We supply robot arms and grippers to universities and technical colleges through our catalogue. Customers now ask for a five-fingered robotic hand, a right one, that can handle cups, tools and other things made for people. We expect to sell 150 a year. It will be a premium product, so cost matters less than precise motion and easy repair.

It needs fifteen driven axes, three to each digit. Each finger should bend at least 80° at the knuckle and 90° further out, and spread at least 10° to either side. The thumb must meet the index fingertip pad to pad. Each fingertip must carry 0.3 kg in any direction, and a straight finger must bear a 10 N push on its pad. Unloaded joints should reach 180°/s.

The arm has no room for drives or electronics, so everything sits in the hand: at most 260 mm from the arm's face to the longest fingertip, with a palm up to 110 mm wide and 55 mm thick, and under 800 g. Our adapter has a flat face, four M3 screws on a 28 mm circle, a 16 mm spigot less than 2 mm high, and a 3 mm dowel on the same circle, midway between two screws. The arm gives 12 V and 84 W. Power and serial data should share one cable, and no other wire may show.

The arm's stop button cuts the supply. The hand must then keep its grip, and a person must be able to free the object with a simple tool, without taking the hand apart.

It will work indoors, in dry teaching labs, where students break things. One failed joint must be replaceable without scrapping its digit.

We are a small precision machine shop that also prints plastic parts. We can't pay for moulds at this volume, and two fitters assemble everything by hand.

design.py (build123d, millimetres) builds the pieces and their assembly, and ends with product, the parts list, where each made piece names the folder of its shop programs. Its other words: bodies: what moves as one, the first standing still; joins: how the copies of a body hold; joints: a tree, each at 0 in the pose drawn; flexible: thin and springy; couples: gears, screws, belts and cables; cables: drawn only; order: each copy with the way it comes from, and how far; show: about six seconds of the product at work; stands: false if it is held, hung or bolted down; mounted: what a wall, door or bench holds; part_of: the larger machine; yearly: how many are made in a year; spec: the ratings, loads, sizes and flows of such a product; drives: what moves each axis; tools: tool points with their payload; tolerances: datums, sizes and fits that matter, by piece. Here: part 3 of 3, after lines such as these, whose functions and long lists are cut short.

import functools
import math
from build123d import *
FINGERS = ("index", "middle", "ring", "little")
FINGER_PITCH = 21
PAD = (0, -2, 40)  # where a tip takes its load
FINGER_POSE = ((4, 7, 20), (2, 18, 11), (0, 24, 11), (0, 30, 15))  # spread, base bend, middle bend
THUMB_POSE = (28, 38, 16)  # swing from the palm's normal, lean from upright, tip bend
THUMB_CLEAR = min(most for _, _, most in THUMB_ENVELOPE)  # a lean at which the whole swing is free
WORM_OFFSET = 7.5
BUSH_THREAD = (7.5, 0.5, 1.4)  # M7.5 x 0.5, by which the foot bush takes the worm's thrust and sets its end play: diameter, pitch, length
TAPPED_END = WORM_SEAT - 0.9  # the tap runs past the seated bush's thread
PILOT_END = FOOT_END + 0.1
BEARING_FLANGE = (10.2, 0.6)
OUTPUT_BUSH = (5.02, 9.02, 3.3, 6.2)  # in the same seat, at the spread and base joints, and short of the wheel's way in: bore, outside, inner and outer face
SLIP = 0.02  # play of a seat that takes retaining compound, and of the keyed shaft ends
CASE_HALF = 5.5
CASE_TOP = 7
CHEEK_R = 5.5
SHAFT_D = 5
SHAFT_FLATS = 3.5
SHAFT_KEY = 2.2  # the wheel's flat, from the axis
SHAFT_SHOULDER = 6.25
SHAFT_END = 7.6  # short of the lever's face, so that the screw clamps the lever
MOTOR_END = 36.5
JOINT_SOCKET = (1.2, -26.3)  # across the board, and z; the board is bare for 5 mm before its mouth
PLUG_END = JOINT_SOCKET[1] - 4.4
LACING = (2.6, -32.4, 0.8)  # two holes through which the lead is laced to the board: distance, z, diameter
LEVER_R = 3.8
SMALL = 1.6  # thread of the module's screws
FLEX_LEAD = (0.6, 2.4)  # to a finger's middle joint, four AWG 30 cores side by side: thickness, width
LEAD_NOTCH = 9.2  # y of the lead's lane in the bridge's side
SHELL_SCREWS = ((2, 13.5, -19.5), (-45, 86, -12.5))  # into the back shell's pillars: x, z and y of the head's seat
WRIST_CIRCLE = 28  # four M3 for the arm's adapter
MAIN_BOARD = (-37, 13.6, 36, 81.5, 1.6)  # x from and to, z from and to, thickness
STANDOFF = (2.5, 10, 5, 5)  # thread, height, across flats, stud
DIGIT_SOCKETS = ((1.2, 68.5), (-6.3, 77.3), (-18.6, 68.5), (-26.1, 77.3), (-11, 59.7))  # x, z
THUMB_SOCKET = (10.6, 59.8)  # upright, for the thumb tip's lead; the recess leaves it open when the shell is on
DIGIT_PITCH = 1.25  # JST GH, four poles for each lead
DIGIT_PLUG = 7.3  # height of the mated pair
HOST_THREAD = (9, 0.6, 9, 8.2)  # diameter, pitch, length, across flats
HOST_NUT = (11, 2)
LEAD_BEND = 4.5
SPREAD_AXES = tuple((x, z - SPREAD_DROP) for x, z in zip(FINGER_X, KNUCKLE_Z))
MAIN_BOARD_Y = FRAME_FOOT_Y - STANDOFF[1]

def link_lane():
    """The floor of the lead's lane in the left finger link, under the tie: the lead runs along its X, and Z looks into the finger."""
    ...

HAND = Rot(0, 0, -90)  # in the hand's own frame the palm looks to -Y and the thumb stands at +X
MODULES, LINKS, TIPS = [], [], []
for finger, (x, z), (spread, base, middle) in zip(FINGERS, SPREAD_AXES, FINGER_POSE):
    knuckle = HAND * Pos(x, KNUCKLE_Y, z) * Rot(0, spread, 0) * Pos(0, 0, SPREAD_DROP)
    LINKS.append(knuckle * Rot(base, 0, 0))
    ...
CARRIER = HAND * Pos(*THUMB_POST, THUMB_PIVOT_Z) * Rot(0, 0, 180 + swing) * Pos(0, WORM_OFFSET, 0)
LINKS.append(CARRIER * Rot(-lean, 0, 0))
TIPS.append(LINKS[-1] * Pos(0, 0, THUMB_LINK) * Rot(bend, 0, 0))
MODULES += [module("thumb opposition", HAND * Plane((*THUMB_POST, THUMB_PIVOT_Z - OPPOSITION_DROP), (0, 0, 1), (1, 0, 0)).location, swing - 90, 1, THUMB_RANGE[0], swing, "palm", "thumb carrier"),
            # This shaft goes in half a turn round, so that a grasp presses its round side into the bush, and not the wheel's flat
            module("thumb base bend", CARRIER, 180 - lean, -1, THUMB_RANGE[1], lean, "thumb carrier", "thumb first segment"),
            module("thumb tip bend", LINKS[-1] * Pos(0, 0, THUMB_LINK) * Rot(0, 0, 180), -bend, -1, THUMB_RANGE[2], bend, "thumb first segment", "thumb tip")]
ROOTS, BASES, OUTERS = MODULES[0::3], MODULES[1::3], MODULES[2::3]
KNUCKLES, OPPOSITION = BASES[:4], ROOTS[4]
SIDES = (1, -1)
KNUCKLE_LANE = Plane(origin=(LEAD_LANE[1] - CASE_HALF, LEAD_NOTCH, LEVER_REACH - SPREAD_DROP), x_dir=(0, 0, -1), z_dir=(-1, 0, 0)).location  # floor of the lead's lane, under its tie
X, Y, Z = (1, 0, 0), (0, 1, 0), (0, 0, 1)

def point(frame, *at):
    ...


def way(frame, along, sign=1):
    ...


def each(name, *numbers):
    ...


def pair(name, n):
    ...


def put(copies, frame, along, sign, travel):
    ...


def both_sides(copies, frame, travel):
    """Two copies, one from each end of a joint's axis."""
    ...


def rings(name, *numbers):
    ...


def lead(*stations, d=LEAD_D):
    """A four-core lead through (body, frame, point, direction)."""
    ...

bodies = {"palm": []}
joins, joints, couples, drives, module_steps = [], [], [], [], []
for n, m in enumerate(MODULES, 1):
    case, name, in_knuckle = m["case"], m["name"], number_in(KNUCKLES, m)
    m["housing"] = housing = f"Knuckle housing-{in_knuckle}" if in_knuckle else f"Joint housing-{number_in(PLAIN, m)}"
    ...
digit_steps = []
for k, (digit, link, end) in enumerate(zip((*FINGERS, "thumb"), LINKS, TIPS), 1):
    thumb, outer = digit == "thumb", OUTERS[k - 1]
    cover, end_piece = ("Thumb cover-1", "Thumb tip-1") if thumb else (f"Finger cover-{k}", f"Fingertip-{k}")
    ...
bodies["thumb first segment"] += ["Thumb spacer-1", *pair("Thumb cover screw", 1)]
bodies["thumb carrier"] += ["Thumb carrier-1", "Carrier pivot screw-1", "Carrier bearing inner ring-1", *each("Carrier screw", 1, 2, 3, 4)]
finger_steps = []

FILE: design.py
for k, (finger, root, base) in enumerate(zip(FINGERS, ROOTS, BASES), 1):
    yoke = [f"Lever-{k}", f"Spread shaft screw-{k}", f"Yoke screw-{k}"]
    bodies[f"{finger} knuckle"] += yoke
    joins += [[yoke[0], root["shaft"], "glue"], [f"Knuckle housing-{k}", root["shaft"], "glue"]]
    finger_steps += [{"group": finger, "steps": [
        *module_steps[3 * k - 3:3 * k], {"put": [f"@{root['name']}"]}, put([f"@{base['name']}"], HAND, Y, -1, 25),
        put(yoke[:1], HAND, Y, 1, 5), put(yoke[1:], HAND, Y, 1, 9), *digit_steps[k - 1]]},
        put([f"@{finger}"], HAND, Y, -1, 30), put(pair("Finger screw", k), HAND, Y, 1, 8)]

thumb_root = {"group": "thumb root", "steps": [
    module_steps[12], module_steps[13],
    {"group": "carrier", "steps": [{"put": ["Thumb carrier-1"]}, put(["@thumb base bend"], CARRIER, Y, 1, 20),
                                   put(pair("Carrier screw", 1), CARRIER, X, 1, 8), put(pair("Carrier screw", 2), CARRIER, X, -1, 8)]},
    {"group": "thumb drives", "steps": [{"put": ["@thumb opposition"]}, put(["@carrier"], HAND, Z, 1, 6)]},
    {"put": ["Thumb mount-1"]}, put(["@thumb drives"], HAND, X, -1, 25), put(pair("Opposition screw", 1), HAND, Z, -1, 8),
    put(rings("Carrier bearing", 1), HAND, Z, 1, 6), put(["Carrier pivot screw-1"], HAND, Z, 1, 9),
    put(["Shell bracket-1"], HAND, Z, 1, 5), put(pair("Bracket screw", 1), HAND, Z, 1, 8)]}
MAIN_SOCKETS = [*each("Digit socket", 1, 2, 3, 4, 5), "Thumb socket-1"]
joins += [["Carrier bearing outer ring-1", "Thumb mount-1", "glue"], ["Thumb carrier-1", OPPOSITION["shaft"], "glue"],
          ["Thumb carrier-1", BASES[4]["housing"], "glue"], ["Host socket-1", "Main board-1", "solder"]]
joins += [[s, "Main board-1", "solder"] for s in MAIN_SOCKETS] + [[i, "Back shell-1", "press"] for i in pair("Shell insert", 1)]

# Each lead is plugged into its module before that goes in, and is drawn through with it; the order leaves the leads out
# The thumb's segments come last, and their lead's own plug goes through the recess into the thumb socket. For service they stay on: with the thumb straight out, the palm shell slides off over it.
order = [
    {"put": ["Wrist plate-1"]}, put(["Palm frame-1"], HAND, Z, 1, 5), put(each("Wrist screw", 1, 2, 3), HAND, Z, -1, 15),
    *finger_steps, thumb_root, put(["@thumb root"], HAND, Y, -1, 40), put(pair("Mount screw", 1), HAND, Y, 1, 15),
    put(["Host socket-1"], HAND, Y, 1, 25), put(["Host socket nut-1"], HAND, Y, -1, 30), put(each("Standoff", 1, 2, 3, 4), HAND, Y, -1, 30),
    {"group": "main board", "steps": [{"put": ["Main board-1"]}, put(MAIN_SOCKETS, HAND, Y, -1, 10)]},
    put(["@main board"], HAND, Y, -1, 45), put(each("Main board screw", 1, 2, 3, 4), HAND, Y, -1, 20),
    {"group": "back", "steps": [{"put": ["Back shell-1"]}, put(pair("Shell insert", 1), HAND, Y, -1, 6)]},
    put(["@back"], HAND, Y, 1, 45), put(each("Back shell screw", 1, 2, 3, 4), HAND, Y, 1, 10),
    put(["Palm shell-1"], HAND, Y, -1, 40), put(each("Palm shell screw", 1, 2, 3), HAND, Y, -1, 20),
    module_steps[14], *digit_steps[4],
    put(["Thumb spacer-1"], LINKS[4], Vector(0, 1, -0.7).normalized(), 1, 14), *both_sides(pair("Thumb cover screw", 1), LINKS[4], 7)]

# Supply: 12 V, 7 A from the arm at the host socket (7 A a contact), through a 7 A fuse, reverse guard, shunt and surge clamp; the arm's stop button cuts it, and the worms hold the pose.
# All fifteen motors at their rated 0.35 A and the logic draw 5.7 A. The main board's controller reads the shunt and shares out the peaks; a joint that has gripped needs no current.
# Logic: 3.3 V, 30 mA from a regulator on each board. The host's serial link is an RS-485 pair (two pins of the host socket; it bears 7 V between the grounds) to the main board's controller, which drives the modules' own RS-485 bus.
# Each module has a four-core lead (12 V, ground, A, B; 1 A) with four contacts of its own in its digit's latching plug, behind its own fast 1 A fuse.
# On each joint board: the three-phase driver for its motor (0.35 A rated, 0.68 A peak), the inputs of its Hall sensors, and the angle sensor under the wheel's magnet.
# That sensor lies 6.8 mm off the axis in 33 to 48 mT radial and 11 to 17 tangential: 0.1 degree a count, and 0.5 for 0.1 mT of drift. It is calibrated against the Hall count.
# Motor and Hall pins are soldered through the board. There are no brakes and no fan.
cables = []
PLUG = (-JOINT_SOCKET[0], 1.8, PLUG_END)
LACED = (-JOINT_SOCKET[0], 1.8, LACING[1])
SINK, FORWARD = (0, 0, -1), (0, -1, 0)
# A finger's middle joint has a flat flexing lead: cores of 105 x 0.025 copper alloy in FEP, slit apart from the plug to the knuckle.
# In a first segment, point and direction: from the lacing round the board's edge into the link's lane
INTO_LANE = (((-1.3, -2.3, 15.1), (-1, 0, 0)), ((-4.6, -2.3, 14.7), (-1, 0, -0.2)))
SLACK_LOOP = (((-3.6, 12.8, 12.6), (0.8, 0.45, 0.1)), ((3.6, 13, 12), (0.7, -0.2, -0.7)))
INTO_NOTCH = (((3.8, LEAD_NOTCH, 8.6), (-0.57, 0, -0.82)), ((-2.2, LEAD_NOTCH, 3.5), (-0.74, 0, -0.68)))
PAST_BOARD, PAST_PILLAR = ((-JOINT_SOCKET[0], 2, 0.8 - MOTOR_END), SINK), ((3, 2.2, -MOTOR_END), (1, 0, -0.1))
PLUG_TOP = MAIN_BOARD_Y - MAIN_BOARD[4] - DIGIT_PLUG


def contacts(digit, slot):
    """Where a lead enters its digit's plug: slot is -1, 0 or 1."""
    x, z = DIGIT_SOCKETS[digit]
    return Vector(x + 4 * DIGIT_PITCH * slot, PLUG_TOP, z)


def into_plug(at, side=Z):
    """The last bend of a lead, which comes to its plug from that side."""
    turns = [(math.cos(math.radians(a)), math.sin(math.radians(a))) for a in (90, 45, 0)]
    return [("palm", HAND, at + LEAD_BEND * ((1 - c) * Vector(side) + s * Vector(FORWARD)), c * Vector(Y) - s * Vector(side)) for c, s in turns]


def over_board(digit, slot, high=DIGIT_SOCKETS[1][1] + 2 * LEAD_BEND):
    """A finger's lead on its way forward at that height, between motors and main board, and down to its plug."""
    x, y, z = contacts(digit, slot)
    down = [("palm", HAND, (x, y - LEAD_BEND, high - LEAD_BEND), SINK)] if high > z + 2 * LEAD_BEND + 1 else []
    return [("palm", HAND, (x, y, high), FORWARD), *down, *into_plug(contacts(digit, slot))]


def from_board(m):
    return [(m["on"], m["case"], at, SINK) for at in (PLUG, LACED)]


def in_lane(body, lane, *places):
    return [(body, lane, (x, 0, FLEX_LEAD[0] / 2), X) for x in places]


SPREAD_WAYS = ([("palm", HAND, (19, 6, 85.6), (-0.8, -0.5, -0.3)), ("palm", HAND, (10, 0, 83.5), (-0.7, -0.7, 0)), *over_board(0, 1, 83.5)], over_board(1, 1),
               [("palm", HAND, (-18.4, 3.3, 82.4), FORWARD), *over_board(2, 0, 82.4)],
               [("palm", HAND, (-40, 3.3, 74.9), FORWARD), ("palm", HAND, (-40.1, PLUG_TOP, 77.3), FORWARD), *into_plug(contacts(3, -1), (-1, 0, 0))])
for k, ((x, z), root, base, outer, link) in enumerate(zip(SPREAD_AXES, ROOTS, BASES, OUTERS, LINKS)):
    base_slot, outer_slot = ((0, -1), (0, -1), (1, -1), (1, 0))[k]
    cables += [
        lead(*from_board(root), *SPREAD_WAYS[k]),
        lead(*from_board(base), (base["on"], base["case"], *(PAST_PILLAR if x < SHELL_SCREWS[1][0] + FINGER_PITCH else PAST_BOARD)), *over_board(k, base_slot)),
        lead(*from_board(outer), *((outer["on"], link, at, to) for at, to in INTO_LANE), *in_lane(outer["on"], link * link_lane(), -5, 1.5),
             *((outer["on"], link, at, to) for at, to in SLACK_LOOP), *((base["on"], base["case"], at, to) for at, to in INTO_NOTCH), *in_lane(base["on"], base["case"] * KNUCKLE_LANE, -1.5, 1.5),
             ("palm", HAND, (x - 7.2, 8.5, z), SINK), ("palm", HAND, (x - 5.4, 5, z - 20), (0, -0.4, -1)), *over_board(k, outer_slot), d=FLEX_LEAD[0])]
# The thumb's two moving leads hang in free loops before the main board, at least 15 mm longer than their straight ways in any pose
cables += [
    lead(*from_board(OPPOSITION), ("palm", HAND, (-13, -11.5, 31), (-0.2, -0.1, 1)), *into_plug(contacts(4, -1), SINK)),
    lead(*from_board(BASES[4]), ("thumb carrier", CARRIER, (3.2, 0.9, -37.4), (0.85, -0.5, 0)), ("palm", HAND, (6, -14.5, 35), (-1, 0, 0)), ("palm", HAND, (-11, -14.5, 44), Z), *into_plug(contacts(4, 0), SINK)),
    lead(*from_board(OUTERS[4]), ("thumb first segment", LINKS[4], (2, -4.3, 12.5), (0.25, -0.5, -0.85)), ("thumb first segment", LINKS[4], (6, -8.3, 9), (0.9, -0.35, -0.2)),
         ("palm", HAND, (2.5, -17, 71), (-0.4, 0, -0.9)), ("palm", HAND, (0, -16.5, 55), SINK), ("palm", HAND, (5.2, -15, 49.8), X), *into_plug(Vector(THUMB_SOCKET[0], PLUG_TOP, THUMB_SOCKET[1]), SINK))]


def posture(fingers, thumb):
    """Joint values for three angles of each digit, counted from the straight hand."""
    angles, drawn = ([v for digit in pose for v in digit] for pose in ((*fingers, thumb), (*FINGER_POSE, THUMB_POSE)))
    return {m["name"]: angle - now for m, angle, now in zip(MODULES, angles, drawn)}


FAN = posture([(spread, 0, 0) for spread in (14, 5, -5, -14)], (50, THUMB_CLEAR, 0))
FLAT = posture([(0, 0, 0)] * 4, (50, THUMB_CLEAR, 0))
GRASP = posture([(0, 65, 75)] * 4, (50, THUMB_CLEAR, 0))
PINCH = posture([(0, 72, 28), (0, 25, 20), (0, 15, 12), (0, 8, 8)], (0, 45, 0))

ALUMINIUM = {"material": "aluminium 7075-T6", "finish": "aluminium"}
PRINTED = {"material": "PA12", "finish": "white paint"}
LEVER = {"material": "stainless steel 304", "finish": "stainless steel"}  # quarter-hard sheet
BOARD = {"material": "FR4", "finish": "black plastic"}
GEAR_MOTOR = {"bought": "brushless gear motor 12 mm, 12 V 3 W, 21000 rpm, 36:1 planetary, with Hall sensors", "finish": "steel", "material": "steel"}
AXIAL_BEARING = {"bought": "thrust ball bearing F3-6M, grooved races, 3x6x2.8", "finish": "steel", "material": "bearing steel 100Cr6"}
FLANGED_BEARING = {"bought": "flanged ball bearing MF95ZZ 5x9x3", "finish": "steel", "material": "bearing steel 100Cr6"}
SMALL_SCREW = {"bought": "ISO4762 M1.6x4", "finish": "nickel"}  # class 12.9
BRONZE = {"material": "phosphor bronze", "finish": "bronze"}
BUTTON_SCREW = {"bought": "ISO7380 M2.5x6", "finish": "stainless steel"}


def thread(d, pitch, start, end):
    return {"male": False, "d": d, "pitch": pitch, "from": list(start), "to": list(end)}


HOUSING = {**ALUMINIUM, "threads": [thread(*BUSH_THREAD[:2], (0, -WORM_OFFSET, -PILOT_END), (0, -WORM_OFFSET, -TAPPED_END))]}

# A bushed joint's end play is what the shaft's shoulders leave over the housing's sides and both flanges; its bushes are a press fit
HOUSING_BANDS = {"datums": [[CASE_HALF, -CHEEK_R, CHEEK_R], [CASE_HALF - 1, 0, 0], [0, -WORM_OFFSET, CASE_TOP - 1]],
                 "features": [{"at": [-CASE_HALF, -CHEEK_R, CHEEK_R], "place": 0.03}, *({"at": [s * (CASE_HALF - 1), 0, 0], "size": [-0.014, 0.002]} for s in SIDES)]}
BUSH_BANDS = {"datums": [[(OUTPUT_BUSH[1] + BEARING_FLANGE[0]) / 4, 0, OUTPUT_BUSH[3] - CASE_HALF], [0, 0, 1]],
              "features": [{"at": [LEVER_R, 0, 0], "place": 0.02}, {"at": [OUTPUT_BUSH[1] / 2, 0, 2], "size": "h7"}]}
SHAFT_BANDS = {"datums": [[SHAFT_KEY, 0, -SHAFT_SHOULDER], [(SHAFT_D - SLIP) / 2, 0, 0]],
               "features": [{"at": [SHAFT_KEY, 0, SHAFT_SHOULDER], "place": 0.03}, *({"at": [0, SHAFT_FLATS / 2, s * SHAFT_END], "place": 0.05} for s in SIDES)]}

product = {
    "name": "Five-fingered dexterous robot hand",
    "yearly": 150,
    "pieces": {
        "Wrist plate": {"folder": "wrist_plate", "material": "aluminium 6061-T6", "finish": "aluminium"},
        "Palm frame": {"folder": "palm_frame", **ALUMINIUM, "finish": "black anodised aluminium"},
        "Back shell": {"folder": "back_shell", **PRINTED},
        "Palm shell": {"folder": "palm_shell", **PRINTED},
        "Thumb mount": {"folder": "thumb_mount", **ALUMINIUM, "finish": "black anodised aluminium"},
        "Thumb carrier": {"folder": "thumb_carrier", **ALUMINIUM, "finish": "black anodised aluminium"},
        "Finger cover": {"folder": "finger_cover", **PRINTED},
        "Fingertip": {"folder": "fingertip", **PRINTED},
        "Thumb cover": {"folder": "thumb_cover", **PRINTED},
        "Thumb tip": {"folder": "thumb_tip", **PRINTED},
        "Joint housing": {"folder": "joint_housing", **HOUSING},
        "Knuckle housing": {"folder": "knuckle_housing", **HOUSING},
        "Worm": {"folder": "worm", "material": "case-hardening steel 16MnCr5", "finish": "steel"},
        "Worm wheel": {"folder": "worm_wheel", **BRONZE},  # CuSn12Ni
        "Top bush": {"folder": "top_bush", **BRONZE},
        "Foot bush": {"folder": "foot_bush", **BRONZE, "threads": [{**thread(*BUSH_THREAD[:2], (0, 0, 0), (0, 0, BUSH_THREAD[2])), "male": True}]},
        "Output bush": {"folder": "output_bush", **BRONZE},
        "Output shaft": {"folder": "output_shaft", "material": "alloy steel 42CrMo4", "finish": "steel"},
        "Opposition shaft": {"folder": "opposition_shaft", "material": "alloy steel 42CrMo4", "finish": "steel"},
        "Lever": {"folder": "lever", **LEVER},
        **{f"{side} {digit} link": {"folder": f"{side.lower()}_{digit}_link", **ALUMINIUM} for digit in ("finger", "thumb") for side in ("Right", "Left")},
        "Fingertip lever": {"folder": "fingertip_lever", **LEVER},
        "Thumb tip lever": {"folder": "thumb_tip_lever", **LEVER},
        "Shell bracket": {"folder": "shell_bracket", "material": "aluminium 6061-T6", "finish": "black anodised aluminium"},
        "Thumb spacer": {"folder": "thumb_spacer", "material": "stainless steel 303", "finish": "stainless steel"},
        "Joint board": {"folder": "joint_board", **BOARD},
        "Main board": {"folder": "main_board", **BOARD},
        "Gear motor": {**GEAR_MOTOR, "grams": 12.6},
        "Gear motor shaft": {**GEAR_MOTOR, "grams": 0.2},
        "Encoder magnet": {"bought": "ring magnet NdFeB 9.4x6x0.9, magnetised across, for the absolute angle encoder", "finish": "nickel", "material": "neodymium magnet", "grams": 0.28},
        "Thrust bearing housing washer": {**AXIAL_BEARING, "grams": 0.12},
        "Thrust bearing shaft washer": {**AXIAL_BEARING, "grams": 0.2},
        "Output bearing outer ring": {**FLANGED_BEARING, "grams": 0.48},
        "Output bearing inner ring": {**FLANGED_BEARING, "grams": 0.2},
        "Carrier bearing outer ring": {"bought": "BEARING 683"},
        "Carrier bearing inner ring": {"bought": "BEARING 683"},
        "Joint socket": {"bought": "JST SH connector, 4 poles, 1 A, with its plug", "finish": "ivory plastic", "material": "PA6", "grams": 0.15},
        "Digit socket": {"bought": "JST GH connector, 12 poles, 1 A a contact, with its latching plug", "finish": "ivory plastic", "material": "PA6", "grams": 0.6},
        "Thumb socket": {"bought": "JST GH connector, 4 poles, 1 A a contact, with its latching plug", "finish": "ivory plastic", "material": "PA6", "grams": 0.25},
        "Host socket": {"bought": "push-pull panel socket, size 0B, keyed, 4 poles, 7 A, with print pins", "finish": "black chrome", "material": "brass C360", "grams": 4,
                        "threads": [{**thread(*HOST_THREAD[:2], (0, 0, 0), (0, 0, -HOST_THREAD[2])), "male": True}]},
        "Host socket nut": {"bought": "panel nut M9x0.6", "finish": "nickel", "material": "brass C360", "threads": [thread(*HOST_THREAD[:2], (0, 0, 0), (0, 0, HOST_NUT[1]))]},
        "Standoff": {"bought": "hexagon standoff M2.5x10, male and female", "finish": "brass", "material": "brass C360",
                     "threads": [{**thread(STANDOFF[0], 0.45, (0, 0, 0), (0, 0, -STANDOFF[3])), "male": True}, thread(STANDOFF[0], 0.45, (0, 0, STANDOFF[1]), (0, 0, STANDOFF[1] - 6))]},
        "Shell insert": {"bought": "INSERT M2x3"},
        **{name: {"bought": "INSERT M2.5x4"} for name in ("Thumb tip insert", "Fingertip insert")},
        **{name: {"bought": "braided nylon lacing cord 0.4", "finish": "black plastic", "material": "PA6", "flexible": True} for name in ("Link tie", "Knuckle tie")},
        "Link screw": {"bought": "countersunk screw M1.6x3, head 3, hexagon socket", "finish": "stainless steel", "material": "stainless steel 304",
                       "threads": [{**thread(SMALL, 0.35, (0, 0, -1), (0, 0, -3)), "male": True}]},
        "Board screw": {"bought": "ISO4762 M1.6x3", "finish": "stainless steel"},  # not magnetic, beside the angle sensor
        "Motor set screw": {"bought": "ISO4026 M2x2.5"},
        **{name: SMALL_SCREW for name in ("Cover screw", "Carrier screw", "Opposition screw", "Finger screw", "Bracket screw")},
        **{name: {"bought": "ISO7045 M2.5x6", "finish": "stainless steel"} for name in ("Pivot screw", "Thumb cover screw", "Thumb tip screw")},
        **{name: BUTTON_SCREW for name in ("Spread shaft screw", "Fingertip screw", "Main board screw")},
        **{name: {"bought": "ISO4762 M1.6x6", "finish": "nickel"} for name in ("Yoke screw", "Back shell screw")},
        "Palm shell screw": {"bought": "ISO4762 M2x5", "finish": "stainless steel"},
        "Carrier pivot screw": {"bought": "ISO4762 M3x6"},
        "Wrist screw": {"bought": "ISO10642 M3x12"},
        "Mount screw": {"bought": "ISO10642 M3x12"},
    },
    "tolerances": {"Joint housing": HOUSING_BANDS, "Knuckle housing": HOUSING_BANDS, "Output bush": BUSH_BANDS, "Output shaft": SHAFT_BANDS},
    "bodies": bodies, "joins": joins, "joints": joints, "couples": couples, "drives": drives, "cables": cables, "order": order,
    "tools": [{"on": copy, "at": point(frame, *PAD), "payload_kg": 0.3} for copy, frame in zip((*each("Fingertip", 1, 2, 3, 4), "Thumb tip-1"), TIPS)],
    "show": [{"move": move, "seconds": seconds} for move, seconds in (
        (posture(FINGER_POSE, (THUMB_POSE[0], THUMB_CLEAR, 0)), 0.3), (FAN, 0.9), (FLAT, 0.5), (GRASP, 1.2), (FLAT, 1), (PINCH, 1.2), (posture(FINGER_POSE, THUMB_POSE), 1))],
    "stands": False, "mounted": ["Wrist plate-1"], "part_of": "robot arm",
    "spec": {"grams": 620,
             "volts": 12, "watts": 84, "mates": [["Wrist plate-1", f"PCD {WRIST_CIRCLE}"]],
             "loads": [{"on": "Fingertip-1", "newtons": 10, "way": way(TIPS[0], Y), "at": point(TIPS[0], *PAD)}]},
}
